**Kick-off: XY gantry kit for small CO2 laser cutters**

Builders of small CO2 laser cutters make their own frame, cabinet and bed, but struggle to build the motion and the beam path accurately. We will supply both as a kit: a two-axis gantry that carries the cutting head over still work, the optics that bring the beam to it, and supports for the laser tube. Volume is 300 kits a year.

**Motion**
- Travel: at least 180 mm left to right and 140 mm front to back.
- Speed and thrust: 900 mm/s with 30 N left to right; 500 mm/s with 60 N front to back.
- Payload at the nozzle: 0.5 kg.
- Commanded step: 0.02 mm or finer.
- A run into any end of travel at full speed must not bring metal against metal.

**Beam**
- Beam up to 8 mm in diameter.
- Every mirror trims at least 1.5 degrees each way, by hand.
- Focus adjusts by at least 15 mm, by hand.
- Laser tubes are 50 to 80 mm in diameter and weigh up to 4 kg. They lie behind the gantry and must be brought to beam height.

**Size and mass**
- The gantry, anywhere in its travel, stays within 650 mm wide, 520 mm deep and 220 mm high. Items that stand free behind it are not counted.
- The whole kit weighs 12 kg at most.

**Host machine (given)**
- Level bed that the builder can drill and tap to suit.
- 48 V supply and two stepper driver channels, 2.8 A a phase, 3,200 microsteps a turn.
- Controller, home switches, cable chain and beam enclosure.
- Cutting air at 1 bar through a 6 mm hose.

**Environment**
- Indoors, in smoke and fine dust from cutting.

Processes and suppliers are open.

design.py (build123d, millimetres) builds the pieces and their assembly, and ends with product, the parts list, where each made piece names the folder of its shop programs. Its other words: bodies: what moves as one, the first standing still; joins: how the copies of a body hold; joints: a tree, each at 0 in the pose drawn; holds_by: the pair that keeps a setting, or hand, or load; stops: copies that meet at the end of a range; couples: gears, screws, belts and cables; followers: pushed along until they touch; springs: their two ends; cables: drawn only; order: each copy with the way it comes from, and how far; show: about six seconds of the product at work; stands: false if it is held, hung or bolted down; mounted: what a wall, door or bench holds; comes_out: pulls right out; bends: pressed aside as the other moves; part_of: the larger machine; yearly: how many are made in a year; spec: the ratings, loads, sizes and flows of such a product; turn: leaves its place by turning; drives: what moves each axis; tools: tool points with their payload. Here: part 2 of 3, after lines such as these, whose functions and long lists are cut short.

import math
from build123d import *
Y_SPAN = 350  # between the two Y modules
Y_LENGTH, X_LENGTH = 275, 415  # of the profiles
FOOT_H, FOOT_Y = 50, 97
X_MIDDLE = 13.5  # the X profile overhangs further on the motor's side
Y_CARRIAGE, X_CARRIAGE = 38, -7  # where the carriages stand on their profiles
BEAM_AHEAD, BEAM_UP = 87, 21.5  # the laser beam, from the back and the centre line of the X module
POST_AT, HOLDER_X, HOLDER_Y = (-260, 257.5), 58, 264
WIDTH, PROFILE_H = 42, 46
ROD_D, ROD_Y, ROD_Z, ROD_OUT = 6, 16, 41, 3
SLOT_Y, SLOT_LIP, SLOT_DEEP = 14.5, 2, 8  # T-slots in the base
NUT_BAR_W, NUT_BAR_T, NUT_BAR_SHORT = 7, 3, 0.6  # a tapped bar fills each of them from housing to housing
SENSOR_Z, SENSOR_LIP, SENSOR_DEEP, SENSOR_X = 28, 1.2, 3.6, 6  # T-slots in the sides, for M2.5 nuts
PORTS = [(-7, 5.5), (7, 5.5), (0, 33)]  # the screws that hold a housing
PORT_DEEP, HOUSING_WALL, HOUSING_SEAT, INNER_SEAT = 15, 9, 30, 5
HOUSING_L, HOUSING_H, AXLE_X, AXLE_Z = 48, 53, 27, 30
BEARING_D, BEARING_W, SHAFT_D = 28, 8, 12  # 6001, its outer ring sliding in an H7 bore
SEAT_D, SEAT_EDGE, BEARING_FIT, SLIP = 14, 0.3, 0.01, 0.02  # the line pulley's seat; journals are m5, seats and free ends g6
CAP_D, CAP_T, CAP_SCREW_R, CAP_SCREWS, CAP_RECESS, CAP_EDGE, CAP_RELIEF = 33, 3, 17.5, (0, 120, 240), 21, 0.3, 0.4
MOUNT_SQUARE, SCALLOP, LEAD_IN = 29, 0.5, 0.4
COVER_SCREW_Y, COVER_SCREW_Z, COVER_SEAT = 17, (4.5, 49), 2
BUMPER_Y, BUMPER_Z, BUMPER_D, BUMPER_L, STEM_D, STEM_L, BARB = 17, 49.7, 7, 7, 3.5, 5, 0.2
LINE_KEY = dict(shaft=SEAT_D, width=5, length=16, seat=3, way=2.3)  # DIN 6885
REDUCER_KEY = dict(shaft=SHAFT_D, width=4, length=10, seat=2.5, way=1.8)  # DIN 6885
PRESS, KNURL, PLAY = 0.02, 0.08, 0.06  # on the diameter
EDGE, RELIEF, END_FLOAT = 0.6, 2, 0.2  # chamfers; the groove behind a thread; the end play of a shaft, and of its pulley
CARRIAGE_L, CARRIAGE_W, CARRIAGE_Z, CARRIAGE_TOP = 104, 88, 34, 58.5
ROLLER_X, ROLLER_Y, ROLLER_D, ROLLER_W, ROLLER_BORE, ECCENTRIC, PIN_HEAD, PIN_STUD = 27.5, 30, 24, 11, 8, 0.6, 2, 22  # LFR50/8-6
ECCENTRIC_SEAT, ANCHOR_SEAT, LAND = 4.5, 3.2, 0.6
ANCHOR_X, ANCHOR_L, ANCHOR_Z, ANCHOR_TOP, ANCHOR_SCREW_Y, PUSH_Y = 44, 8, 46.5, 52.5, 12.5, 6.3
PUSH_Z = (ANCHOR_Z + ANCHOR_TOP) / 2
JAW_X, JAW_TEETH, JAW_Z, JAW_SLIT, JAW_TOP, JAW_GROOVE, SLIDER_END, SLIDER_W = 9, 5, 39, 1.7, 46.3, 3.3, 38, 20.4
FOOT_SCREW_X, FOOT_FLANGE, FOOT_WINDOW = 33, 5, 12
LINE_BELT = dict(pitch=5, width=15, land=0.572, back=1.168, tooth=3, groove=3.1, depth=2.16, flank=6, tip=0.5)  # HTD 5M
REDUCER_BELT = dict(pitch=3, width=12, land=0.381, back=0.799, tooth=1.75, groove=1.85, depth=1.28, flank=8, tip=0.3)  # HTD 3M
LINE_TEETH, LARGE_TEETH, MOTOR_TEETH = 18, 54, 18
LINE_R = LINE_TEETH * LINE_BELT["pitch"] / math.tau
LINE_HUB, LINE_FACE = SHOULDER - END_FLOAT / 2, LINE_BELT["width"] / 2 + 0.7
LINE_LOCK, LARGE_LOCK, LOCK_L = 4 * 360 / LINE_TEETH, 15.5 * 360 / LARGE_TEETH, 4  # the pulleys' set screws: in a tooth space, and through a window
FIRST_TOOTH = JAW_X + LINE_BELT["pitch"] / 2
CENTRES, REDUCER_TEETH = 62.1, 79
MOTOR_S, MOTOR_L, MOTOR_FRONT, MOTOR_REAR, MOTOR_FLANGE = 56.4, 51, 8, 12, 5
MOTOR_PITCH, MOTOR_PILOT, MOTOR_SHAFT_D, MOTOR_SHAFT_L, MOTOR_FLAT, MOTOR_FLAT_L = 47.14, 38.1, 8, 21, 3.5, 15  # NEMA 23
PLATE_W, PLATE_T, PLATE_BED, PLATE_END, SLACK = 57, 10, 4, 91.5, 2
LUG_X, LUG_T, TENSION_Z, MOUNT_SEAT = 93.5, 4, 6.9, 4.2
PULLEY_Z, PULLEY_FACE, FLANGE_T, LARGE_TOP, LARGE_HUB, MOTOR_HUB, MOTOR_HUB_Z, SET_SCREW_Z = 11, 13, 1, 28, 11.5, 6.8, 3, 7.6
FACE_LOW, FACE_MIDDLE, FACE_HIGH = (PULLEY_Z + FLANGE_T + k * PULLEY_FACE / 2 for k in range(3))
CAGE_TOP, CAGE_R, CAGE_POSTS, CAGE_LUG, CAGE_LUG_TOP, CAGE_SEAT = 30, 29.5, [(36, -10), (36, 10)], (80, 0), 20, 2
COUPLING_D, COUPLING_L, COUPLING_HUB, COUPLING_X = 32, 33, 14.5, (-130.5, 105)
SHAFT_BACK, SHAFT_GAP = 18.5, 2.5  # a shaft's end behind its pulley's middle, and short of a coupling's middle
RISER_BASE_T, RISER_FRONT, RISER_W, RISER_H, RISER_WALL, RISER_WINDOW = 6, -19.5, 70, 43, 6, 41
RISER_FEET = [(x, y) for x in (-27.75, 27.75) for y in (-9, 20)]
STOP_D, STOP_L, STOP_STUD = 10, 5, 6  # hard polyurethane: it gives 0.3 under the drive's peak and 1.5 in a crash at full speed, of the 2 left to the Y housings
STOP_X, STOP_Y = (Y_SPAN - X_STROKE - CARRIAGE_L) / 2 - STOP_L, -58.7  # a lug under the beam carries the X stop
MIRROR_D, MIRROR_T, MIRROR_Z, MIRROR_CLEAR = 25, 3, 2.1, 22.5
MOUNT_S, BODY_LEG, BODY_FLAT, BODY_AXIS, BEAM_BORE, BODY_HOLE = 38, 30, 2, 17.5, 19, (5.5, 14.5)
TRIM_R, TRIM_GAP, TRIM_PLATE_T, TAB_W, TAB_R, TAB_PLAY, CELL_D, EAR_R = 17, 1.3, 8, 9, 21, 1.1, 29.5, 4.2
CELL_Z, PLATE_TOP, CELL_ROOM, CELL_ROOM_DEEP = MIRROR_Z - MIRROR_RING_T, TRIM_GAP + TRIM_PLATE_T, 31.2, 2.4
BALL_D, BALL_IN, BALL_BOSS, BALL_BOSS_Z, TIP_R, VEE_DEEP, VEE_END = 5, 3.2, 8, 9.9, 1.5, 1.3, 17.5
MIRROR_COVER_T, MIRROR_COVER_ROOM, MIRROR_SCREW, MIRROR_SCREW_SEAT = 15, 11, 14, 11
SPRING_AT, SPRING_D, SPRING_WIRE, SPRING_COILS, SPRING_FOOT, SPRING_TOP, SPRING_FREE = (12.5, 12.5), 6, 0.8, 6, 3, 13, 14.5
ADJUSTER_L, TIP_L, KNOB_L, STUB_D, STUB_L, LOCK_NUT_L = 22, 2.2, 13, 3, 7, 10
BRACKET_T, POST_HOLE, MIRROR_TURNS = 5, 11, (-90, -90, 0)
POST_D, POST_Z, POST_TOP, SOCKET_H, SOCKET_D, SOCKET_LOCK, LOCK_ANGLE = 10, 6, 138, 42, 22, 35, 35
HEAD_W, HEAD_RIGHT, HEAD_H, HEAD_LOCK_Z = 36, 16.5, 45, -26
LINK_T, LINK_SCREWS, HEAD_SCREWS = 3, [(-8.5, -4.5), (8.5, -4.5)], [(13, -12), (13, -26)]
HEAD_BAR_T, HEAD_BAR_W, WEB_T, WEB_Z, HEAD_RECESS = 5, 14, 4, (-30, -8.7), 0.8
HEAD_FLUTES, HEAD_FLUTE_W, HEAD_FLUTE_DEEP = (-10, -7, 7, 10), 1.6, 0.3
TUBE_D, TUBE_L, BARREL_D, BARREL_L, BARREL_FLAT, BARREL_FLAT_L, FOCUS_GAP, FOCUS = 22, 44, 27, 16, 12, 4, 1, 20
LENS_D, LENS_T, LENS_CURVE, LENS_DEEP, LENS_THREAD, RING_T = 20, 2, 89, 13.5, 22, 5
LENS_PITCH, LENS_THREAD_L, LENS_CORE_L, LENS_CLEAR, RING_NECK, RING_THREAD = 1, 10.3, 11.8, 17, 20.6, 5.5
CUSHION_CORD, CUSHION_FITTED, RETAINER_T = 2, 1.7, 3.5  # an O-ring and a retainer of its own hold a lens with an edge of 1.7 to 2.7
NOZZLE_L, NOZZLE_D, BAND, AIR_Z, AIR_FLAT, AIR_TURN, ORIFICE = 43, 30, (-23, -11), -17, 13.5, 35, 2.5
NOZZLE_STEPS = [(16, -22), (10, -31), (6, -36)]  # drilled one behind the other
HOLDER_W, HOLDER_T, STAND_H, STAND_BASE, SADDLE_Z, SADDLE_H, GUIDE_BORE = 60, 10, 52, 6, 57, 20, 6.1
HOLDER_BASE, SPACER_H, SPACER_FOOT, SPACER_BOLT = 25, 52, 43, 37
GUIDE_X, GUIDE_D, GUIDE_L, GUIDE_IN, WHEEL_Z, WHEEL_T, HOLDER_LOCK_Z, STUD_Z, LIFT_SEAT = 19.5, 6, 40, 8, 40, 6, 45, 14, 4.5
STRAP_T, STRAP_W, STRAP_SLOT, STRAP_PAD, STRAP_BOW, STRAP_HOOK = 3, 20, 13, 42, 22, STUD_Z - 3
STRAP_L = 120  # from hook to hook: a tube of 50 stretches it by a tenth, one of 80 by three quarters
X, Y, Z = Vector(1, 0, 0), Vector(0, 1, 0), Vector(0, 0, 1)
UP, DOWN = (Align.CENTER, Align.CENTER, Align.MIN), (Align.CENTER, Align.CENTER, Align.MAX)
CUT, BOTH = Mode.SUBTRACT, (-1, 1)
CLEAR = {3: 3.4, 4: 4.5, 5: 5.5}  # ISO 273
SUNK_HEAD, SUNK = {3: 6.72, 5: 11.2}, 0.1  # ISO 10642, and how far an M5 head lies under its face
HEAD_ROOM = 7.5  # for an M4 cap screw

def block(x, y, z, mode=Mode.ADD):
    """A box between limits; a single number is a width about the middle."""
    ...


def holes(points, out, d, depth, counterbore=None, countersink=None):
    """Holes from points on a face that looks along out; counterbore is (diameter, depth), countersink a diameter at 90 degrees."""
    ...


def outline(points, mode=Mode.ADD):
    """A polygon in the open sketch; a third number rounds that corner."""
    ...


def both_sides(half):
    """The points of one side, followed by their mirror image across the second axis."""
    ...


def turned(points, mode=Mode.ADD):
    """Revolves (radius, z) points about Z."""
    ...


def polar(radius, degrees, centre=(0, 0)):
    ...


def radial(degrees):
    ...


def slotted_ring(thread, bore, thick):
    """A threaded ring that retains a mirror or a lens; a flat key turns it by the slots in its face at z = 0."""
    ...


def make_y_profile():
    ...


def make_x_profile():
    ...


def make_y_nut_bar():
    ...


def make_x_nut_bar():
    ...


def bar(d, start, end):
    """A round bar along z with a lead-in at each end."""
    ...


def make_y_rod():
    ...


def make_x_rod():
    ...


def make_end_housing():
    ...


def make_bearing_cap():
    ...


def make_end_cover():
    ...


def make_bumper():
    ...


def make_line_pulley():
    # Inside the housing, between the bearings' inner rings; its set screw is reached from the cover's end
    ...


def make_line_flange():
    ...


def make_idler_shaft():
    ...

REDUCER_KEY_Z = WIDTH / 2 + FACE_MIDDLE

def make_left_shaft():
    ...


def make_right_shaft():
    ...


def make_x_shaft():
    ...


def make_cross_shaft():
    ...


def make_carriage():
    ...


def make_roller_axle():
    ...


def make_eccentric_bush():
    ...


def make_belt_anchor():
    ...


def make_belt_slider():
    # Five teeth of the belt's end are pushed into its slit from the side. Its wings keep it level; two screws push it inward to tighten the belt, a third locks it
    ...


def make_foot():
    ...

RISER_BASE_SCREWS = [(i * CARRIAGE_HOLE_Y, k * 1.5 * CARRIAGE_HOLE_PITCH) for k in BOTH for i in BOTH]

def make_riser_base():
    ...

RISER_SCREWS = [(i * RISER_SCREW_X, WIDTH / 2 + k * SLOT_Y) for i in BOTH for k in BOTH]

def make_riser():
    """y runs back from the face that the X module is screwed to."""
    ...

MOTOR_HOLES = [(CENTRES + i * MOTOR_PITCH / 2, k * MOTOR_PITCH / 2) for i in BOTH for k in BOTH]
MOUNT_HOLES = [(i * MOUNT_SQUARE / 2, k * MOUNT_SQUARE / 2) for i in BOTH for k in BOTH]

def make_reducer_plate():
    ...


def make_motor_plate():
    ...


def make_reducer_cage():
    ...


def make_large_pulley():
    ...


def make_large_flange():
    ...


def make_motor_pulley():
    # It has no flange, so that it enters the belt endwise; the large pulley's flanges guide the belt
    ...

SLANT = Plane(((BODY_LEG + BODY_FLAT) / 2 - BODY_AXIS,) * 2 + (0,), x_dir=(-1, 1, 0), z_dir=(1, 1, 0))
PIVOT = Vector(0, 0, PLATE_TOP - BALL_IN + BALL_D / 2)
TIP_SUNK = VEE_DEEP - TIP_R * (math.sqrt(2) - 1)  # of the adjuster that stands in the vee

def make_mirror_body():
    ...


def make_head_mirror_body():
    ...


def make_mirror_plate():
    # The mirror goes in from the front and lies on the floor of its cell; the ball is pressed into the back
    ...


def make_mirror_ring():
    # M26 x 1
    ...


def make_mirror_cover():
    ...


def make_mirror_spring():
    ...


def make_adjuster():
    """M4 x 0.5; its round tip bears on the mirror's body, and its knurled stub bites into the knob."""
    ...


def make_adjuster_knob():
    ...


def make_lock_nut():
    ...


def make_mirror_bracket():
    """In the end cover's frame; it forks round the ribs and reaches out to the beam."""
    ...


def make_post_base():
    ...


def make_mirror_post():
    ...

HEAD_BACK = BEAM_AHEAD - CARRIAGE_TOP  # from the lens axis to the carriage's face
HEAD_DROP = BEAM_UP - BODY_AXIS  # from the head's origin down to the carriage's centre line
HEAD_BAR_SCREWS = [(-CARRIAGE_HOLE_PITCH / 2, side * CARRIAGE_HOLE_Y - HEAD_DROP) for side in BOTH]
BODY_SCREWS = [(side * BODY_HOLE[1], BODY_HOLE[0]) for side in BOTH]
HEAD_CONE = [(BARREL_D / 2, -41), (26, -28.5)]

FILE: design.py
def make_head_body():
    with BuildPart() as part:
        with BuildSketch():
            outline([(-BODY_AXIS, HEAD_W / 2, 1), (-BODY_AXIS, -HEAD_W / 2, 5), (HEAD_RIGHT, -HEAD_W / 2, 5), (HEAD_RIGHT, HEAD_W / 2, 1)])
        extrude(amount=-HEAD_H)
        turned([(0, -HEAD_H), (BARREL_D / 2, -HEAD_H), *HEAD_CONE, (26, 0), (0, 0)], Mode.INTERSECT)
        holes([(0, 0, 0)], Z, TUBE_D, HEAD_H)
        holes([(0, 0, -HEAD_H)], -Z, TUBE_D, 1, countersink=TUBE_D + 2 * LEAD_IN)
        with BuildSketch(Plane.XZ.offset(HEAD_W / 2)):
            with Locations((0, -17)):
                SlotOverall(24, 7, rotation=90)
        extrude(amount=-HEAD_RECESS, mode=CUT)
        with BuildSketch(Plane.XZ.offset(HEAD_W / 2)):
            with Locations(*[(x, -17) for x in HEAD_FLUTES]):
                SlotOverall(30, HEAD_FLUTE_W, rotation=90)
        extrude(amount=-HEAD_FLUTE_DEEP, mode=CUT)
        holes([(-BODY_AXIS, y, z) for y, z in LINK_SCREWS + HEAD_SCREWS], -X, 3, 7.5)
        holes([(HEAD_RIGHT, 0, HEAD_LOCK_Z)], X, 4, 8)
    return part.part


def make_head_link():
    with BuildPart() as part:
        with BuildSketch(Plane.YZ.offset(-BODY_AXIS)):
            outline(both_sides([(0, -3), (3.5, -3, 2.1), (6, -8, 2), (11.5, -8, 2), (18.5, 3, 3), (18.5, 9.5, 3), (11.5, 9.5, 2), (7, 4, 3.2)]))
        extrude(amount=-LINK_T)
        holes([(-BODY_AXIS, y, z) for y, z in BODY_SCREWS + LINK_SCREWS], X, CLEAR[3], LINK_T)
    return part.part


def make_head_bracket():
    middle, (low, high) = HEAD_BAR_SCREWS[0][0], WEB_Z
    with BuildPart() as part:
        with BuildSketch(Plane.XZ.offset(-HEAD_BACK)):
            with Locations((middle, -HEAD_DROP)):
                RectangleRounded(HEAD_BAR_W, 84, 2)
        extrude(amount=HEAD_BAR_T)
        with BuildSketch(Plane.YZ.offset(-BODY_AXIS)):
            outline([(HEAD_BACK, high), (8.5, high, 3), (8.5, low, 3), (HEAD_BACK, low)])
        extrude(amount=-WEB_T)
        block((-BODY_AXIS, middle + HEAD_BAR_W / 2), (HEAD_W / 2, HEAD_BACK), WEB_Z)  # the body's back seats on it
        holes([(x, HEAD_BACK, z) for x, z in HEAD_BAR_SCREWS], Y, CLEAR[5], HEAD_BAR_T)
        holes([(-BODY_AXIS, y, z) for y, z in HEAD_SCREWS], X, CLEAR[3], WEB_T)
    return part.part


def lens_rise(radius):
    """How far the lens's convex face stands above its edge."""
    return ((LENS_D / 2) ** 2 - radius ** 2) / (2 * LENS_CURVE)


def make_lens_tube():
    # Its seat is a flat cone that touches the lens's convex face on a tangent
    tube, barrel, thread, seat, clear = (TUBE_D - PLAY) / 2, BARREL_D / 2, LENS_THREAD / 2, LENS_D / 2 + 0.1, LENS_CLEAR / 2
    with BuildPart() as part:
        turned([(clear, TUBE_L), (tube - 0.5, TUBE_L), (tube, TUBE_L - 0.5), (tube, 0), (barrel - 0.5, 0), (barrel, -0.5), (barrel, -BARREL_L), (thread, -BARREL_L),
                (thread, LENS_CORE_L - BARREL_L), (seat, LENS_CORE_L - BARREL_L), *[(r, LENS_DEEP - BARREL_L + lens_rise(r)) for r in (seat, clear)]])
        block(BARREL_D, (-barrel, -BARREL_FLAT), (-BARREL_FLAT_L, 0), CUT)
    return part.part


def make_lens_retainer():
    # M22 x 1
    return slotted_ring(LENS_THREAD, LENS_CLEAR, RETAINER_T)


def make_lens_ring():
    """M22 x 1 both ways: it seats on the tube's end, clear of the lens's retainer, and carries the nozzle."""
    thread, neck = LENS_THREAD / 2, RING_NECK / 2
    end = [(13.75, 0), (neck, 0), (neck, RELIEF), (thread, RELIEF), (thread, RING_THREAD - thread + neck), (neck, RING_THREAD), (LENS_CLEAR / 2, RING_THREAD)]
    with BuildPart() as part:
        turned([*end, *[(r, -RING_T - z) for r, z in end[::-1]]])
    return part.part


def make_nozzle():
    barrel, band, thread, (low, high) = BARREL_D / 2, NOZZLE_D / 2, LENS_THREAD / 2, BAND
    bore = []
    for (d, z), (smaller, _) in zip(NOZZLE_STEPS, [*NOZZLE_STEPS[1:], (ORIFICE, 0)]):
        bore = [(smaller / 2, z - 0.3 * (d - smaller)), (d / 2, z), *bore]
    with BuildPart() as part:
        turned([(thread, 0), (barrel, 0), (barrel, high), (band - EDGE, high), (band, high - EDGE), (band, low + EDGE), (band - EDGE, low), (12, low), (2.2, -NOZZLE_L),
                (ORIFICE / 2, -NOZZLE_L), *bore, (NOZZLE_STEPS[0][0] / 2, -LENS_CORE_L), (thread, -LENS_CORE_L)])
        block((AIR_FLAT, band), NOZZLE_D, BAND, CUT)  # the air port
        holes([(AIR_FLAT, 0, AIR_Z)], X, 5, 8)
    return part.part


# ---- Tube holders

HOLDER_SCREWS = [(i * 22, k * 8.7) for i in BOTH for k in BOTH]


def make_holder_spacer():
    # Its feet are screwed to the bed, and the holder to its top
    side = HOLDER_W / 2
    with BuildPart() as part:
        with BuildSketch(Plane.XZ):
            outline(both_sides([(SPACER_FOOT, 0), (SPACER_FOOT, STAND_BASE), (side, STAND_BASE, 2.1), (side, SPACER_H)]))
            with Locations((0, 23)):
                RectangleRounded(48, 34, 4.2, mode=CUT)
        extrude(amount=HOLDER_BASE / 2, both=True)
        holes([(x, y, SPACER_H) for x, y in HOLDER_SCREWS], Z, 4, 8.5, countersink=4 + 2 * LEAD_IN)
        holes([(k * SPACER_BOLT, 0, STAND_BASE) for k in BOTH], Z, CLEAR[5], STAND_BASE)
    return part.part


def make_holder_stand():
    side = HOLDER_W / 2
    with BuildPart() as part:
        with BuildSketch(Plane.XZ):
            outline(both_sides([(side, 0), (side, STAND_BASE), (side - 3, STAND_BASE, 2.1), (side - 3, 35, 2.1), (side, 39), (side, STAND_H, 2)]))
            with Locations((0, WHEEL_Z + WHEEL_T / 2 + 0.15)):
                RectangleRounded(25, WHEEL_T + 0.3, 2.1, mode=CUT)
            with Locations(*[(k * 9.5, 23) for k in BOTH]):
                RectangleRounded(10, 20, 4, mode=CUT)
        extrude(amount=HOLDER_T / 2, both=True)
        with BuildSketch():
            RectangleRounded(HOLDER_W, HOLDER_BASE, 2)
            with Locations(*HOLDER_SCREWS):
                SlotOverall(9, 4.4, mode=CUT)
        extrude(amount=STAND_BASE)
        holes([(k * GUIDE_X, 0, STAND_H) for k in BOTH], Z, GUIDE_BORE, 34)
        holes([(0, 0, STAND_H)], Z, CLEAR[4], 39)
        for k in BOTH:
            holes([(k * side, 0, HOLDER_LOCK_Z)], k * X, 4, side - GUIDE_X)
    return part.part


def make_saddle():
    side = HOLDER_W / 2
    with BuildPart() as part:
        with BuildSketch(Plane.XZ):
            outline(both_sides([(side, 0, 2), (side, SADDLE_H, 1), (side - 4, SADDLE_H), (6, 9, 6)]))
        extrude(amount=HOLDER_T / 2, both=True)
        holes([(0, 0, SADDLE_H)], Z, 4, SADDLE_H, counterbore=(HEAD_ROOM, SADDLE_H - LIFT_SEAT))
        holes([(k * GUIDE_X, 0, 0) for k in BOTH], -Z, GUIDE_D - PRESS, GUIDE_IN + 1)
        for k in BOTH:
            holes([(k * side, 0, STUD_Z)], k * X, 4, 7.5)
    return part.part


def make_height_wheel():
    with BuildPart() as part:  # knurled
        turned([(2, 0), (9.5, 0), (10, 0.5), (10, WHEEL_T - 0.5), (9.5, WHEEL_T), (2, WHEEL_T)])
    return part.part


def make_strap():
    """In the saddle's frame: a ribbed pad and two loops that hook under the studs."""
    leg, foot = HOLDER_W / 2 + 0.2 + STRAP_T / 2, STRAP_HOOK - 4
    centre = (leg - STRAP_BOW, STRAP_HOOK + STRAP_L / 2 - STRAP_BOW * math.pi / 2 - leg + STRAP_BOW)
    crown = centre[1] + STRAP_BOW
    with BuildPart() as part:
        with BuildSketch(Plane.XZ):
            for h, mode in ((STRAP_T / 2, Mode.ADD), (-STRAP_T / 2, CUT)):
                outline(both_sides([(leg + h, foot), (leg + h, crown + h, STRAP_BOW + h)]), mode)
            with Locations(*both_sides([polar(STRAP_BOW, 72, centre)])):
                Circle(3.4)
            with Locations(*[(k * 6, crown + 1) for k in (-1.5, -0.5, 0.5, 1.5)]):
                Circle(2)
        extrude(amount=STRAP_W / 2, both=True)
        with BuildSketch(Plane.YZ):
            outline(both_sides([(6.5, STRAP_HOOK - 3.5, 5.5), (STRAP_W / 2, STUD_Z + 18, 30), (STRAP_W / 2, crown + 5)]))
        extrude(amount=HOLDER_W, both=True, mode=Mode.INTERSECT)
        for k in BOTH:
            extrude(strap_window(k), HOLDER_W, dir=k * X, mode=CUT)
    return part.part


def strap_window(side):
    with BuildSketch(Plane.YZ.offset(side * STRAP_PAD / 2)) as window:
        outline(both_sides([(3, STRAP_HOOK, 2.5), (STRAP_SLOT / 2, STUD_Z + 18, 30), (STRAP_SLOT / 2, 70)]))
    return window.sketch


# ---- Bought parts

def socket(z, across, depth):
    with BuildSketch(Plane.XY.offset(z)) as key:
        RegularPolygon(across / 2, 6, major_radius=False)
    extrude(key.sketch, -depth, mode=CUT)


def shank(d, length):
    return [(d / 2, 0.12 * d - length), (0.38 * d, -length), (0, -length)]


def make_cap_screw(d, length, low=False):
    head, key = {2.5: (4.5, 2), 3: (5.5, 2.5), 4: (7, 3), 5: (8.5, 4)}[d]
    high, key = (0.7 * d, key - 0.5) if low else (d, key)
    with BuildPart() as part:
        turned([(0, high), (head / 2 - d / 10, high), (head / 2, high - d / 10), (head / 2, 0), (d / 2, 0), *shank(d, length)])
        socket(high, key, 0.55 * d)
    return part.part


def make_sunk_screw(d, length):
    with BuildPart() as part:
        turned([(0, 0), (SUNK_HEAD[d] / 2, 0), (d / 2, (d - SUNK_HEAD[d]) / 2), *shank(d, length)])
        socket(0, {3: 2, 5: 3}[d], 0.44 * d)
    return part.part


def make_button_screw(length):
    with BuildPart() as part:
        turned([(0, 2.75), (3.6, 2.75, 2.5), (4.75, 0.4), (4.75, 0), (2.5, 0), *shank(5, length)])
        socket(2.75, 3, 1.7)
    return part.part


def make_set_screw(length):
    with BuildPart() as part:
        turned([(0, 0), (1.5, 0), *shank(3, length)])
        socket(0, 1.5, 1.6)
    return part.part


def make_thumb_screw(d, length):
    with BuildPart() as part:
        turned([(0, 7.5), (4.4, 7.5), (5, 6.9), (5, 3.9), (4.6, 3.5), (3, 3.5), (3, 0), (d / 2, 0), *shank(d, length)])
    return part.part


def make_small_nut():
    with BuildPart() as part:
        with BuildSketch():
            RegularPolygon(2.5, 6, major_radius=False)
            Circle(1.25, mode=CUT)
        extrude(amount=2)
    return part.part


def make_x_stop():
    with BuildPart() as part:
        turned([(0, STOP_L), (STOP_D / 2, STOP_L, 0.5), (STOP_D / 2, 0), (1.5, 0), *shank(3, STOP_STUD)])
    return part.part


def make_key(key):
    with BuildPart() as part:
        with BuildSketch():
            SlotOverall(key["length"], key["width"])
        extrude(amount=key["width"])
    return part.part


def make_guide_pin():
    with BuildPart() as part:
        bar(GUIDE_D, 0, GUIDE_L)
    return part.part


def make_ball():
    with BuildPart() as part:
        Sphere(BALL_D / 2)
    return part.part


def ring(inner, outer, width):
    with BuildPart() as part:
        Cylinder(outer / 2, width, align=UP)
        Hole(inner / 2)
    return part.part


def make_bearing_inner():
    return ring(SHAFT_D, 17.1, BEARING_W)


def make_bearing_outer():
    return ring(17.2, BEARING_D, BEARING_W)


def make_roller_inner():
    return ring(ROLLER_BORE, 12.5, ROLLER_W)


def make_roller_outer():
    play = 0.02
    with BuildPart() as part:
        add(ring(12.6, ROLLER_D, ROLLER_W))
        with Locations((0, 0, ROLLER_W / 2)):
            Torus(ROLLER_Y - ROD_Y + play, ROD_D / 2 + play, mode=CUT)
    return part.part


def make_mirror():
    with BuildPart() as part:
        Cylinder(MIRROR_D / 2, MIRROR_T, align=UP)
    return part.part


def make_lens():
    crown = (0, LENS_T + lens_rise(0))
    with BuildPart() as part:
        with BuildSketch(Plane.XZ):
            with BuildLine():
                Polyline(crown, (0, 0), (LENS_D / 2, 0), (LENS_D / 2, LENS_T))
                TangentArc(crown, (LENS_D / 2, LENS_T), tangent=(1, 0))
            make_face()
        revolve(axis=Axis.Z)
    return part.part


def make_lens_o_ring():
    with BuildPart() as part:
        Torus((LENS_CLEAR + CUSHION_CORD) / 2, CUSHION_CORD / 2)
    return part.part


def make_air_elbow():
    with BuildPart() as part:
        with BuildSketch():
            RegularPolygon(4, 6, major_radius=False)
        extrude(amount=3)
        Cylinder(2.5, 4, align=DOWN)
        Cylinder(4, 8.5, align=UP)
        with Locations(Location((-4, 0, 8.5), (0, 90, 0))):
            Cylinder(5, 17, align=UP)
            Cylinder(4.2, 19, align=UP)
        holes([(15, 0, 8.5)], X, 2.5, 16, counterbore=(6.1, 12))
        holes([(0, 0, -4)], -Z, 2.5, 12.5)
    return part.part


COUPLING_SCREW = Vector(5, -10.5, COUPLING_L / 2 - 5)


def make_coupling_hub():
    """A slit hub, drawn shut by a screw."""
    outer, inner = COUPLING_L / 2, COUPLING_L / 2 - COUPLING_HUB
    with BuildPart() as part:
        turned([(SHAFT_D / 2, inner), (COUPLING_D / 2, inner), (COUPLING_D / 2, outer - 0.6), (COUPLING_D / 2 - 0.6, outer), (SHAFT_D / 2, outer)])
        block(1, (0, -COUPLING_D), (outer, outer - 10), CUT)
        block(COUPLING_D, (4, -COUPLING_D), (outer - 10, outer - 11), CUT)
        holes([COUPLING_SCREW + X * 11], X, 4, COUPLING_D, counterbore=(7.4, 11))
        holes([COUPLING_SCREW], X, CLEAR[4], COUPLING_SCREW.X)
        holes([(*polar(11.5, a), outer) for a in (30, 150)], Z, 3.4, 5)
    return part.part


def make_coupling_discs():
    with BuildPart() as part:
        Cylinder(COUPLING_D / 2 - 1, 0.8)
        Hole(SHAFT_D / 2 + 1)
        with PolarLocations(11.5, 4, 45):
            Cylinder(3, COUPLING_L - 2 * COUPLING_HUB)
    return part.part


def motor_length(top, bottom):
    """A length of the motor's body, with room in the corners for its screws."""
    with BuildSketch(Plane.XY.offset(top)) as plan:
        Rectangle(MOTOR_S, MOTOR_S)
        with GridLocations(MOTOR_PITCH + 10, MOTOR_PITCH + 10, 2, 2):
            RectangleRounded(19.4, 19.4, 4.7, mode=CUT)
    extrude(plan.sketch, bottom - top)


SOCKET_Z = MOTOR_REAR / 2 - MOTOR_L


def make_motor_caps():
    with BuildPart() as part:
        with BuildSketch():
            RectangleRounded(MOTOR_S, MOTOR_S, 4)
            with GridLocations(MOTOR_PITCH, MOTOR_PITCH, 2, 2):
                Circle(2.55, mode=CUT)
        extrude(amount=-MOTOR_FLANGE)
        motor_length(-MOTOR_FLANGE, -MOTOR_FRONT)
        motor_length(MOTOR_REAR - MOTOR_L, -MOTOR_L)
        Cylinder(MOTOR_PILOT / 2, 1.6, align=UP)
        holes([(0, 0, 1.6)], Z, MOTOR_SHAFT_D + 0.1, MOTOR_FRONT + 1.6)
        holes([(0, 0, MOTOR_REAR - MOTOR_L)], Z, MOTOR_SHAFT_D + 0.1, 7)
        block(12.6, (MOTOR_S / 2 - 6, MOTOR_S / 2), (SOCKET_Z - 2.3, SOCKET_Z + 2.3), CUT)  # keyed socket
        block(4.2, (MOTOR_S / 2 - 6, MOTOR_S / 2), (SOCKET_Z, SOCKET_Z + 3.3), CUT)
    return part.part


def make_motor_stator():
    with BuildPart() as part:
        motor_length(-MOTOR_FRONT, MOTOR_REAR - MOTOR_L)
        holes([(0, 0, 0)], Z, 35.4, MOTOR_L)
    return part.part


def make_motor_rotor():
    with BuildPart() as part:
        bar(MOTOR_SHAFT_D, MOTOR_REAR - MOTOR_L - 6.8, MOTOR_SHAFT_L)
        bar(35, MOTOR_REAR - MOTOR_L + 0.2, -MOTOR_FRONT - 0.2)
        block((MOTOR_FLAT, MOTOR_SHAFT_D), MOTOR_SHAFT_D, (MOTOR_SHAFT_L - MOTOR_FLAT_L, MOTOR_SHAFT_L), CUT)
    return part.part


def make_motor_plug():
    with BuildPart() as part:
        block(12.5, (MOTOR_S / 2 - 6, MOTOR_S / 2 + 2), (SOCKET_Z - 2.25, SOCKET_Z + 2.25))
        block(4, (MOTOR_S / 2 - 6, MOTOR_S / 2 + 2), (SOCKET_Z, SOCKET_Z + 3.2))
    return part.part


def toothed_belt(belt, r1, r2, span, first, teeth, pitch):
    """A belt round pitch radii r1 at the origin and r2 at x = span; first: how far clockwise from the top of r1 its first tooth lies."""
    lean = math.asin((r1 - r2) / span)
    run = span * math.cos(lean)
    stations = [run, run + r2 * (math.pi - 2 * lean), 2 * run + r2 * (math.pi - 2 * lean)]
    loop = stations[2] + r1 * (math.pi + 2 * lean)

    def at(s, h):
        s %= loop
        if s < stations[0]:
            return Vector((r1 + h) * math.sin(lean) + s * math.cos(lean), (r1 + h) * math.cos(lean) - s * math.sin(lean))
        if s < stations[1]:
            return Vector(polar(r2 + h, 90 - math.degrees(lean + (s - run) / r2), (span, 0)))
        if s < stations[2]:
            s -= stations[1]
            return Vector(span + (r2 + h) * math.sin(lean) - s * math.cos(lean), -(r2 + h) * math.cos(lean) - s * math.sin(lean))
        return Vector(polar(r1 + h, math.degrees(lean - (s - stations[2]) / r1) - 90))

    def through(a, b, c):
        return Edge.make_line(a, c) if (b - a).cross(c - a).length < 1e-4 else Edge.make_three_point_arc(a, b, c)

    land, crest, half = -belt["land"], -belt["land"] - belt["depth"] + 0.1, belt["tooth"] / 2
    middles, inside = [first + k * pitch for k in range(teeth)], []
    for s, following in zip(middles, [*middles[1:], first + loop]):
        left, right = at(s - half, crest + half), at(s + half, crest + half)
        inside += [Edge.make_line(at(s - half, land), left), through(left, at(s, crest), right), Edge.make_line(right, at(s + half, land)),
                   through(at(s + half, land), at((s + following) / 2, land), at(following - half, land))]
    back = [through(at(a, belt["back"]), at((a + b) / 2, belt["back"]), at(b, belt["back"])) for a, b in zip([0, *stations], [*stations, loop])]
    return Face(Wire(back), [Wire(inside)])


def belt_length(length):
    """Of the open belt of a module, from one slider round both pulleys to the other."""
    return round(2 * (length + 2 * AXLE_X - JAW_X) + math.tau * LINE_R)


def line_belt(length, carriage):
    """An open length whose ends lie in the carriage's two sliders."""
    middle, pitch = AXLE_X + length / 2 + carriage, LINE_BELT["pitch"]
    with BuildPart() as part:
        extrude(toothed_belt(LINE_BELT, LINE_R, LINE_R, length + 2 * AXLE_X, middle + FIRST_TOOTH, belt_length(length) // pitch, pitch), LINE_BELT["width"] / 2, both=True)
        block((middle - JAW_X, middle + JAW_X), (0, 2 * LINE_R), LINE_BELT["width"], CUT)
    return part.part


def make_reducer_belt():
    large, small = (teeth * REDUCER_BELT["pitch"] / math.tau for teeth in (LARGE_TEETH, MOTOR_TEETH))
    first = REDUCER_TEETH * REDUCER_BELT["pitch"] - large * (math.pi / 2 + math.asin((large - small) / CENTRES))
    with BuildPart() as part:
        extrude(toothed_belt(REDUCER_BELT, large, small, CENTRES, first, REDUCER_TEETH, REDUCER_BELT["pitch"]), REDUCER_BELT["width"] / 2, both=True)
    return part.part


# ---- Places

def facing(at, out, along=None):
    """A place whose z looks along out."""
    return Plane(Vector(at), x_dir=along, z_dir=out).location


def point(place, at=(0, 0, 0)):
    return [round(v, 4) for v in (place * Pos(Vector(at))).position]


def way(place, direction=Z):
    return [round(v, 6) for v in (Rot(place.orientation) * Pos(direction)).position]


X_BACK, X_Z = Y_CARRIAGE + RISER_FRONT, FOOT_H + CARRIAGE_TOP + RISER_BASE_T + WIDTH / 2
MODULES = [Location((-Y_SPAN / 2, 0, FOOT_H), (0, 0, 90)), Location((Y_SPAN / 2, 0, FOOT_H), (0, 0, 90)), Location((X_MIDDLE, X_BACK, X_Z), (90, 0, 0))]
LENGTHS, STANDS = [Y_LENGTH, Y_LENGTH, X_LENGTH], [Y_CARRIAGE, Y_CARRIAGE, X_CARRIAGE]
TURNS = [Rot(0, 0, 0), Rot(0, 0, 180)]  # the driven end, then the idle one
RODS = [m * facing((0, side * ROD_Y, ROD_Z), X) for m in MODULES for side in BOTH]
NUT_BARS = [m * Pos(0, side * SLOT_Y, SLOT_LIP + NUT_BAR_T / 2) for m in MODULES for side in BOTH]
ENDS = [m * turn * Pos(length / 2) for m, length in zip(MODULES, LENGTHS) for turn in TURNS]
COVERS = [end * Pos(HOUSING_L) for end in ENDS]
CAPS = [end * facing((AXLE_X, side * (WIDTH / 2 - CAP_T), AXLE_Z), side * Y, Z) for end in ENDS for side in BOTH]
BEARINGS = [cap * Pos(0, 0, -BEARING_W - END_FLOAT / 2) for cap in CAPS]
# each pulley stands turned so that its grooves take the belt's teeth and its set screw faces the cover
AXLES = [m * facing((end * (length / 2 + AXLE_X), 0, AXLE_Z), Y, Z) * Rot(0, 0, math.degrees((stand + FIRST_TOOTH - length / 2 - AXLE_X - (end < 0) * (length + 2 * AXLE_X)) % LINE_BELT["pitch"] / LINE_R))
         * TURNS[end < 0] for m, length, stand in zip(MODULES, LENGTHS, STANDS) for end in (1, -1)]
BELTS = [m * facing((-length / 2 - AXLE_X, 0, AXLE_Z), -Y, X) for m, length in zip(MODULES, LENGTHS)]
CARRIAGES = [m * Pos(stand) for m, stand in zip(MODULES, STANDS)]
CLAMPS = [carriage * turn for carriage in CARRIAGES for turn in TURNS]
ROLLERS = [c * Pos(end * ROLLER_X + (side > 0) * ECCENTRIC, side * ROLLER_Y, ROD_Z - ROLLER_W / 2) for c in CARRIAGES for side in BOTH for end in BOTH]
FEET = [m * Pos(end * FOOT_Y, 0, -FOOT_H) * turn for m, turn in zip(MODULES, TURNS[::-1]) for end in BOTH]
FOOT_SCREWS = [foot * Pos(i * FOOT_SCREW_X, k * SLOT_Y, FOOT_H) for foot in FEET for i in BOTH for k in BOTH]
RISER_BASES = [Pos(side * Y_SPAN / 2, Y_CARRIAGE, FOOT_H + CARRIAGE_TOP) for side in BOTH]
X_STOPS = [base * facing((-side * STOP_X, STOP_Y, RISER_BASE_T / 2), -side * X) for base, side in zip(RISER_BASES, BOTH)]
RISERS = [base * Pos(0, RISER_FRONT, RISER_BASE_T) for base in RISER_BASES]
BEAM_SCREWS = [riser * facing((x, 0, z), -Y, X) for riser in RISERS for x, z in RISER_SCREWS]
SENSOR = MODULES[2] * facing((SENSOR_X - X_LENGTH / 2, WIDTH / 2, SENSOR_Z), Y, X)
REDUCERS = [AXLES[2] * Pos(0, 0, WIDTH / 2), AXLES[4] * Pos(0, 0, WIDTH / 2) * TURNS[1]]
LARGE_PULLEYS = [AXLES[k] * Pos(0, 0, WIDTH / 2) for k in (2, 4)]
PULLEY_LOCKS = [p * facing(radial(angle) * ((d - SLIP) / 2 + LOCK_L) + Z * z, radial(angle))
                for places, d, angle, z in ((AXLES, SEAT_D, LINE_LOCK, 0), (LARGE_PULLEYS, SHAFT_D, LARGE_LOCK, FACE_MIDDLE)) for p in places]
MOTORS = [r * Pos(CENTRES) * Rot(0, 0, turn) for r, turn in zip(REDUCERS, (0, -90))]
ROTORS = [r * Pos(CENTRES) * Rot(0, 0, 180 / MOTOR_TEETH) for r in REDUCERS]
COUPLINGS = [facing((x, Y_LENGTH / 2 + AXLE_X, FOOT_H + AXLE_Z), X, Y) * Rot(0, 0, turn) for x, turn in zip(COUPLING_X, (120, 150))]
HUBS = [coupling * Rot(0, flip, 0) for coupling in COUPLINGS for flip in (180, 0)]
HEAD = Pos(X_MIDDLE + X_CARRIAGE, X_BACK - BEAM_AHEAD, X_Z + HEAD_DROP)
TUBE = HEAD * Pos(0, 0, -HEAD_H - FOCUS_GAP)
LENS = TUBE * Pos(0, 0, LENS_DEEP - LENS_T - BARREL_L)
RING = TUBE * Pos(0, 0, -BARREL_L)
NOZZLE = RING * Pos(0, 0, -RING_T) * Rot(0, 0, AIR_TURN)
POST = Pos(POST_AT) * Rot(0, 0, LOCK_ANGLE + 180)
BODIES = [facing((POST_AT[0] - BODY_AXIS + POST_HOLE, POST_AT[1] + BODY_AXIS - POST_HOLE, POST_TOP + MOUNT_S / 2), -Z, -X),
          COVERS[5] * facing((COVER_SEAT + BRACKET_T + BODY_AXIS, -BEAM_UP, BEAM_AHEAD), -Y, X),
          HEAD * facing((0, 0, BODY_AXIS), -Y, X)]
MIRRORS = [body * SLANT.location * Rot(0, 0, turn) for body, turn in zip(BODIES, MIRROR_TURNS)]
ARMS = [m * Pos(polar(TRIM_R, a)) for m, turn in zip(MIRRORS, MIRROR_TURNS) for a in (-turn, 90 + turn)]  # the second of each pair lies over the vee
LOCK_NUTS = [arm * Pos(0, 0, PLATE_TOP) for arm in ARMS]
ADJUSTERS = [arm * Pos(0, 0, -TIP_SUNK * (a % 2)) for a, arm in enumerate(ARMS)]
SPACERS = [Location((side * HOLDER_X, HOLDER_Y, 0), (0, 0, 90)) for side in BOTH]
HOLDERS = [spacer * Pos(0, 0, SPACER_H) for spacer in SPACERS]
SADDLES = [holder * Pos(0, 0, SADDLE_Z) for holder in HOLDERS]

if __name__ == "__main__":
    y_profile, x_profile, y_rod, x_rod = make_y_profile(), make_x_profile(), make_y_rod(), make_x_rod()
    housing, cap, cover, bumper = make_end_housing(), make_bearing_cap(), make_end_cover(), make_bumper()
    line_pulley, idler_shaft, y_belt = make_line_pulley(), make_idler_shaft(), line_belt(Y_LENGTH, Y_CARRIAGE)
    bearing_inner, bearing_outer, roller_inner, roller_outer = make_bearing_inner(), make_bearing_outer(), make_roller_inner(), make_roller_outer()
    carriage, axle, eccentric, anchor, slider = make_carriage(), make_roller_axle(), make_eccentric_bush(), make_belt_anchor(), make_belt_slider()
    foot, riser_base, riser, x_stop, small_nut = make_foot(), make_riser_base(), make_riser(), make_x_stop(), make_small_nut()
    y_nut_bar, x_nut_bar, line_flange, large_flange = make_y_nut_bar(), make_x_nut_bar(), make_line_flange(), make_large_flange()

    reducer_plate, motor_plate, cage, reducer_belt = make_reducer_plate(), make_motor_plate(), make_reducer_cage(), make_reducer_belt()
    large_pulley, motor_pulley, hub, discs = make_large_pulley(), make_motor_pulley(), make_coupling_hub(), make_coupling_discs()
    motor_caps, stator, rotor, motor_plug = make_motor_caps(), make_motor_stator(), make_motor_rotor(), make_motor_plug()
    body, mirror_plate, mirror_ring, mirror_cover, spring = make_mirror_body(), make_mirror_plate(), make_mirror_ring(), make_mirror_cover(), make_mirror_spring()
    adjuster, knob, lock_nut, glass, ball = make_adjuster(), make_adjuster_knob(), make_lock_nut(), make_mirror(), make_ball()
    spacer, stand, saddle, wheel, strap, guide_pin = make_holder_spacer(), make_holder_stand(), make_saddle(), make_height_wheel(), make_strap(), make_guide_pin()
    line_key, reducer_key, set_screw = make_key(LINE_KEY), make_key(REDUCER_KEY), make_set_screw(LOCK_L)
    button, low_screw = make_button_screw(12), make_cap_screw(4, 8, low=True)
    screw = {size: make_cap_screw(*size) for size in ((2.5, 8), (2.5, 16), (3, 8), (3, 10), (3, 12), (3, 16), (3, 25), (4, 12), (4, 16), (4, 40), (5, 12), (5, 14))}
    sunk = {size: make_sunk_screw(*size) for size in ((3, 8), (5, 12), (5, 16))}
    thumb = {size: make_thumb_screw(*size) for size in ((3, 12), (4, 5), (4, 8), (4, 10))}
    line_seat, reducer_seat = (facing((key["shaft"] / 2 - key["seat"], 0, 0), X, Z) for key in (LINE_KEY, REDUCER_KEY))
    cover_screws = [c * facing((COVER_SEAT, side * COVER_SCREW_Y, z), X) for c in COVERS for z in COVER_SCREW_Z for side in BOTH]

    assembly = Compound(children=[
        *[p * y_profile for p in MODULES[:2]],  # Y profile
        MODULES[2] * x_profile,  # X profile-1
        *[p * y_rod for p in RODS[:4]],  # Y rod
        *[p * x_rod for p in RODS[4:]],  # X rod
        *[p * housing for p in ENDS],  # End housing
        *[p * facing((HOUSING_SEAT, y, z), X) * screw[4, 40] for p in ENDS for y, z in PORTS[:2]],  # Housing screw
        *[p * facing((INNER_SEAT, *PORTS[2]), X) * screw[4, 16] for p in ENDS],  # Housing inner screw
        *[p * facing((0, side * BUMPER_Y, BUMPER_Z), -X) * bumper for p in ENDS for side in BOTH],  # Bumper
        *[p * line_pulley for p in AXLES],  # Line pulley
        *[p * facing(side * LINE_FACE * Z, side * Z) * line_flange for p in AXLES for side in BOTH],  # Line flange
        *[p * idler_shaft for p in AXLES[1::2]],  # Idler shaft
        AXLES[0] * make_left_shaft(),  # Left shaft-1
        AXLES[2] * make_right_shaft(),  # Right shaft-1
        AXLES[4] * make_x_shaft(),  # X shaft-1
        *[p * line_seat * line_key for p in AXLES[::2]],  # Line key
        *[p * set_screw for p in PULLEY_LOCKS],  # Pulley screw
        *[p * bearing_inner for p in BEARINGS],  # Bearing inner ring
        *[p * bearing_outer for p in BEARINGS],  # Bearing outer ring
        *[p * cap for p in CAPS],  # Bearing cap
        *[p * Pos(*polar(CAP_SCREW_R, a), CAP_T) * sunk[3, 8] for p in CAPS for a in CAP_SCREWS],  # Cap screw
        *[p * cover for p in COVERS],  # End cover
        *[p * screw[3, 8] for p in cover_screws[:-2]],  # Cover screw
        *[p * y_belt for p in BELTS[:2]],  # Y belt
        BELTS[2] * line_belt(X_LENGTH, X_CARRIAGE),  # X belt-1
        *[p * carriage for p in CARRIAGES],  # Carriage
        *[p * roller_inner for p in ROLLERS],  # Roller inner ring
        *[p * roller_outer for p in ROLLERS],  # Roller outer ring
        *[p * axle for k, p in enumerate(ROLLERS) if k % 4 < 2],  # Roller axle
        *[p * eccentric for k, p in enumerate(ROLLERS) if k % 4 >= 2],  # Eccentric bush
        *[p * Pos(end * ROLLER_X, ROLLER_Y, CARRIAGE_TOP - ECCENTRIC_SEAT) * screw[4, 16] for p in CARRIAGES for end in BOTH],  # Eccentric screw
        *[p * anchor for p in CLAMPS],  # Belt anchor
        *[p * slider for p in CLAMPS],  # Belt slider
        *[p * Pos(ANCHOR_X, side * ANCHOR_SCREW_Y, CARRIAGE_TOP - ANCHOR_SEAT) * low_screw for p in CLAMPS for side in BOTH],  # Anchor screw
        *[p * facing((SLIDER_END + 12, side * PUSH_Y, PUSH_Z), X) * screw[3, 12] for p in CLAMPS for side in BOTH],  # Belt push screw
        *[p * facing((ANCHOR_X + ANCHOR_L / 2, 0, PUSH_Z), X) * screw[3, 16] for p in CLAMPS],  # Belt lock screw
        *[p * foot for p in FEET],  # Foot
        *[p * y_nut_bar for p in NUT_BARS[:4]],  # Y nut bar
        *[p * x_nut_bar for p in NUT_BARS[4:]],  # X nut bar
        *[p * facing((0, 0, -FOOT_FLANGE), -Z) * screw[4, 12] for p in FOOT_SCREWS],  # Foot screw
        *[p * riser_base for p in RISER_BASES],  # Riser base
        *[p * x_stop for p in X_STOPS],  # X stop
        *[p * riser for p in RISERS],  # Riser
        *[p * facing((x, y, SUNK), -Z) * sunk[5, 16] for p in RISER_BASES for x, y in RISER_FEET],  # Riser screw
        *[p * Pos(x, y, RISER_BASE_T - SUNK) * sunk[5, 12] for p in RISER_BASES for x, y in RISER_BASE_SCREWS[:2]],  # Base front screw
        *[p * Pos(x, y, RISER_BASE_T) * screw[5, 12] for p in RISER_BASES for x, y in RISER_BASE_SCREWS[2:]],  # Base rear screw
        *[p * facing((0, 0, -RISER_WALL), -Z) * screw[4, 12] for p in BEAM_SCREWS],  # Beam screw
        *[SENSOR * Pos(0, 0, z) * small_nut for z in (-SENSOR_LIP - 2, 0)],  # Sensor nut
        SENSOR * Pos(0, 0, 8 - SENSOR_LIP - 2) * screw[2.5, 8],  # Sensor screw-1
        *[p * reducer_plate for p in REDUCERS],  # Reducer plate
        *[p * Pos(x, y, PLATE_T - MOUNT_SEAT) * screw[4, 12] for p in REDUCERS for x, y in MOUNT_HOLES],  # Reducer screw
        *[p * motor_plate for p in REDUCERS],  # Motor plate
        *[p * facing((LUG_X + LUG_T, 0, TENSION_Z), X) * thumb[3, 12] for p in REDUCERS],  # Tension screw
        *[p * motor_caps for p in MOTORS],  # Motor caps
        *[p * stator for p in MOTORS],  # Motor stator
        *[p * rotor for p in ROTORS],  # Motor rotor
        *[p * motor_plug for p in MOTORS],  # Motor plug
        *[p * facing((x, y, -MOTOR_FLANGE), -Z) * screw[5, 14] for p in REDUCERS for x, y in MOTOR_HOLES],  # Motor screw
        *[p * motor_pulley for p in ROTORS],  # Motor pulley
        *[p * facing(out * (tip + LOCK_L) + Z * SET_SCREW_Z, out) * set_screw for p in ROTORS for out, tip in ((X, MOTOR_FLAT), (Y, MOTOR_SHAFT_D / 2))],  # Set screw
        *[p * large_pulley for p in LARGE_PULLEYS],  # Large pulley
        *[p * facing(Z * z, out) * large_flange for p in LARGE_PULLEYS for z, out in ((FACE_LOW, -Z), (FACE_HIGH, Z))],  # Large flange
        *[p * Pos(0, 0, REDUCER_KEY_Z) * reducer_seat * reducer_key for p in AXLES[2::2]],  # Reducer key
        *[p * Pos(0, 0, FACE_MIDDLE) * reducer_belt for p in REDUCERS],  # Reducer belt
        *[p * cage for p in REDUCERS],  # Reducer cage
        *[p * Pos(x, y, CAGE_TOP - CAGE_SEAT) * screw[3, 25] for p in REDUCERS for x, y in CAGE_POSTS],  # Cage screw
        *[p * Pos(*CAGE_LUG, CAGE_LUG_TOP) * screw[3, 16] for p in REDUCERS],  # Cage lug screw
        *[p * hub for p in HUBS],  # Coupling hub
        *[p * facing(COUPLING_SCREW, X) * screw[4, 12] for p in HUBS],  # Coupling screw
        *[p * discs for p in COUPLINGS],  # Coupling discs
        COUPLINGS[0] * Pos(0, 0, SHAFT_GAP) * make_cross_shaft(),  # Cross shaft-1
        COVERS[5] * make_mirror_bracket(),  # Mirror bracket-1
        *[p * Pos(0, 0, BRACKET_T) * screw[3, 12] for p in cover_screws[-2:]],  # Bracket screw
        *[BODIES[1] * facing((-BODY_AXIS - BRACKET_T, BODY_HOLE[0] - BODY_AXIS, side * BODY_HOLE[1]), -X) * screw[3, 10] for side in BOTH],  # Mirror body screw
        *[p * body for p in BODIES[:2]],  # Mirror body
        BODIES[2] * make_head_mirror_body(),  # Head mirror body-1
        *[p * Pos(PIVOT) * ball for p in MIRRORS],  # Pivot ball
        *[p * mirror_plate for p in MIRRORS],  # Mirror plate
        *[p * Pos(0, 0, MIRROR_Z) * glass for p in MIRRORS],  # Mirror
        *[p * Pos(0, 0, CELL_Z) * mirror_ring for p in MIRRORS],  # Mirror ring
        *[p * Pos(*SPRING_AT, SPRING_FOOT) * spring for p in MIRRORS],  # Mirror spring
        *[p * mirror_cover for p in MIRRORS],  # Mirror cover
        *[p * Pos(-MIRROR_SCREW, side * MIRROR_SCREW, MIRROR_SCREW_SEAT) * screw[2.5, 16] for p in MIRRORS for side in BOTH],  # Mirror cover screw
        *[p * adjuster for p in ADJUSTERS],  # Adjuster
        *[p * lock_nut for p in LOCK_NUTS],  # Lock nut
        *[p * Pos(0, 0, ADJUSTER_L) * knob for p in ADJUSTERS],  # Adjuster knob
        HEAD * make_head_bracket(),  # Head bracket-1
        *[HEAD * facing((x, HEAD_BACK - HEAD_BAR_T, z), -Y) * button for x, z in HEAD_BAR_SCREWS],  # Head bracket screw
        HEAD * make_head_body(),  # Head body-1
        HEAD * make_head_link(),  # Head link-1
        *[HEAD * facing((-BODY_AXIS - LINK_T, y, z), -X) * screw[3, 8] for y, z in BODY_SCREWS + LINK_SCREWS],  # Head link screw
        *[HEAD * facing((-BODY_AXIS - WEB_T, y, z), -X) * screw[3, 10] for y, z in HEAD_SCREWS],  # Head body screw
        HEAD * facing(((TUBE_D - PLAY) / 2 + 8, 0, HEAD_LOCK_Z), X) * thumb[4, 8],  # Focus screw-1
        TUBE * make_lens_tube(),  # Lens tube-1
        LENS * make_lens(),  # Lens-1
        LENS * Pos(0, 0, -CUSHION_FITTED / 2) * make_lens_o_ring(),  # Lens O-ring-1
        LENS * Pos(0, 0, -CUSHION_FITTED - RETAINER_T) * make_lens_retainer(),  # Lens retainer-1
        RING * make_lens_ring(),  # Lens ring-1
        NOZZLE * make_nozzle(),  # Nozzle-1
        NOZZLE * facing((AIR_FLAT, 0, AIR_Z), X, Z) * make_air_elbow(),  # Air elbow-1
        POST * make_post_base(),  # Post base-1
        POST * Pos(0, 0, POST_Z) * make_mirror_post(),  # Mirror post-1
        POST * facing((-(POST_D - PLAY) / 2 - 10, 0, SOCKET_LOCK), -X) * thumb[4, 10],  # Post screw-1
        *[p * spacer for p in SPACERS],  # Holder spacer
        *[p * stand for p in HOLDERS],  # Holder stand
        *[p * Pos(x, y, STAND_BASE) * screw[4, 12] for p in HOLDERS for x, y in HOLDER_SCREWS],  # Holder screw
        *[p * Pos(0, 0, WHEEL_Z) * wheel for p in HOLDERS],  # Height wheel
        *[p * facing((k * (GUIDE_X + GUIDE_D / 2 + 10), 0, HOLDER_LOCK_Z), k * X) * thumb[4, 10] for p in HOLDERS for k in BOTH],  # Holder lock screw
        *[p * saddle for p in SADDLES],  # Saddle
        *[p * Pos(k * GUIDE_X, 0, GUIDE_IN - GUIDE_L) * guide_pin for p in SADDLES for k in BOTH],  # Guide pin
        *[p * Pos(0, 0, LIFT_SEAT) * screw[4, 40] for p in SADDLES],  # Lift screw
        *[p * facing((k * HOLDER_W / 2, 0, STUD_Z), k * X) * thumb[4, 5] for p in SADDLES for k in BOTH],  # Strap stud
        *[p * strap for p in SADDLES],  # Strap
    ])


# ---- The product

def nth(piece, *owners, each=1):
    """The copies of a piece that belong to those owners, counted from 0."""
    return [f"{piece}-{owner * each + k + 1}" for owner in owners for k in range(each)]


def kit(owners, **pieces):
    """Copies of several pieces; each word is a piece's name and how many one owner has."""
    return [copy for piece, each in pieces.items() for copy in nth(piece.replace("_", " "), *owners, each=each)]


def thread(male, d, pitch, start, end, x=0, y=0):
    return {"male": male, "d": d, "pitch": pitch, "from": [x, y, start], "to": [x, y, end]}


def made(name, finish, material="aluminium 6061-T6", **more):
    return {name: {"folder": name.lower().replace(" ", "_"), "material": material, "finish": finish, **more}}


def bought(name, what, **more):
    return {name: {"bought": what, **more}}


BLACK, RED, CHAMPAGNE, STEEL = "#17171d anodised aluminium", "#c8203a anodised aluminium", "#b9ada4 anodised aluminium", "stainless steel"
SHAFT_STEEL, MOTOR = "stainless steel 303", "NEMA 23 stepper motor 57 x 51, D shaft 8, 1 N m, 2.8 A, with socket"
BEARING = "deep groove ball bearing 6001-2RS, sealed, 12 x 28 x 8"
ROLLER, COUPLING = "U-groove track roller LFR50/8-6, sealed, 8 x 24 x 11", "clamping disc coupling 32 x 33, bores 12, 6 N m"
# Screws that turn with a shaft or ride on a carriage, and the roller axles, go in with medium thread-locker; those that are set by hand go in dry.
STANDARD = {"ISO4762 M2.5x8": ["Sensor screw"], "ISO4762 M2.5x16": ["Mirror cover screw"], "ISO4762 M3x8": ["Cover screw", "Head link screw"], "ISO4762 M3x10": ["Mirror body screw", "Head body screw"],
            "ISO4762 M3x12": ["Belt push screw", "Bracket screw"], "ISO4762 M3x16": ["Belt lock screw", "Cage lug screw"], "ISO4762 M3x25": ["Cage screw"],
            "ISO4762 M4x12": ["Foot screw", "Beam screw", "Reducer screw", "Coupling screw", "Holder screw"], "ISO4762 M4x16": ["Housing inner screw", "Eccentric screw"],
            "ISO4762 M4x40": ["Housing screw"], "ISO4762 M5x12": ["Base rear screw"], "ISO4762 M5x14": ["Motor screw"],
            "ISO10642 M3x8": ["Cap screw"], "ISO10642 M5x12": ["Base front screw"], "ISO10642 M5x16": ["Riser screw"],
            "ISO7380 M5x12": ["Head bracket screw"], "ISO4026 M3x4": ["Set screw", "Pulley screw"],
            "ISO4032 M2.5": ["Sensor nut"], "ISO2338 6x40": ["Guide pin"], "BALL 5": ["Pivot ball"]}
THUMBS = {"Tension screw": (3, 0.5, 12), "Strap stud": (4, 0.7, 5), "Focus screw": (4, 0.7, 8), "Post screw": (4, 0.7, 10), "Holder lock screw": (4, 0.7, 10)}
Y_BELT, X_BELT = belt_length(Y_LENGTH), belt_length(X_LENGTH)
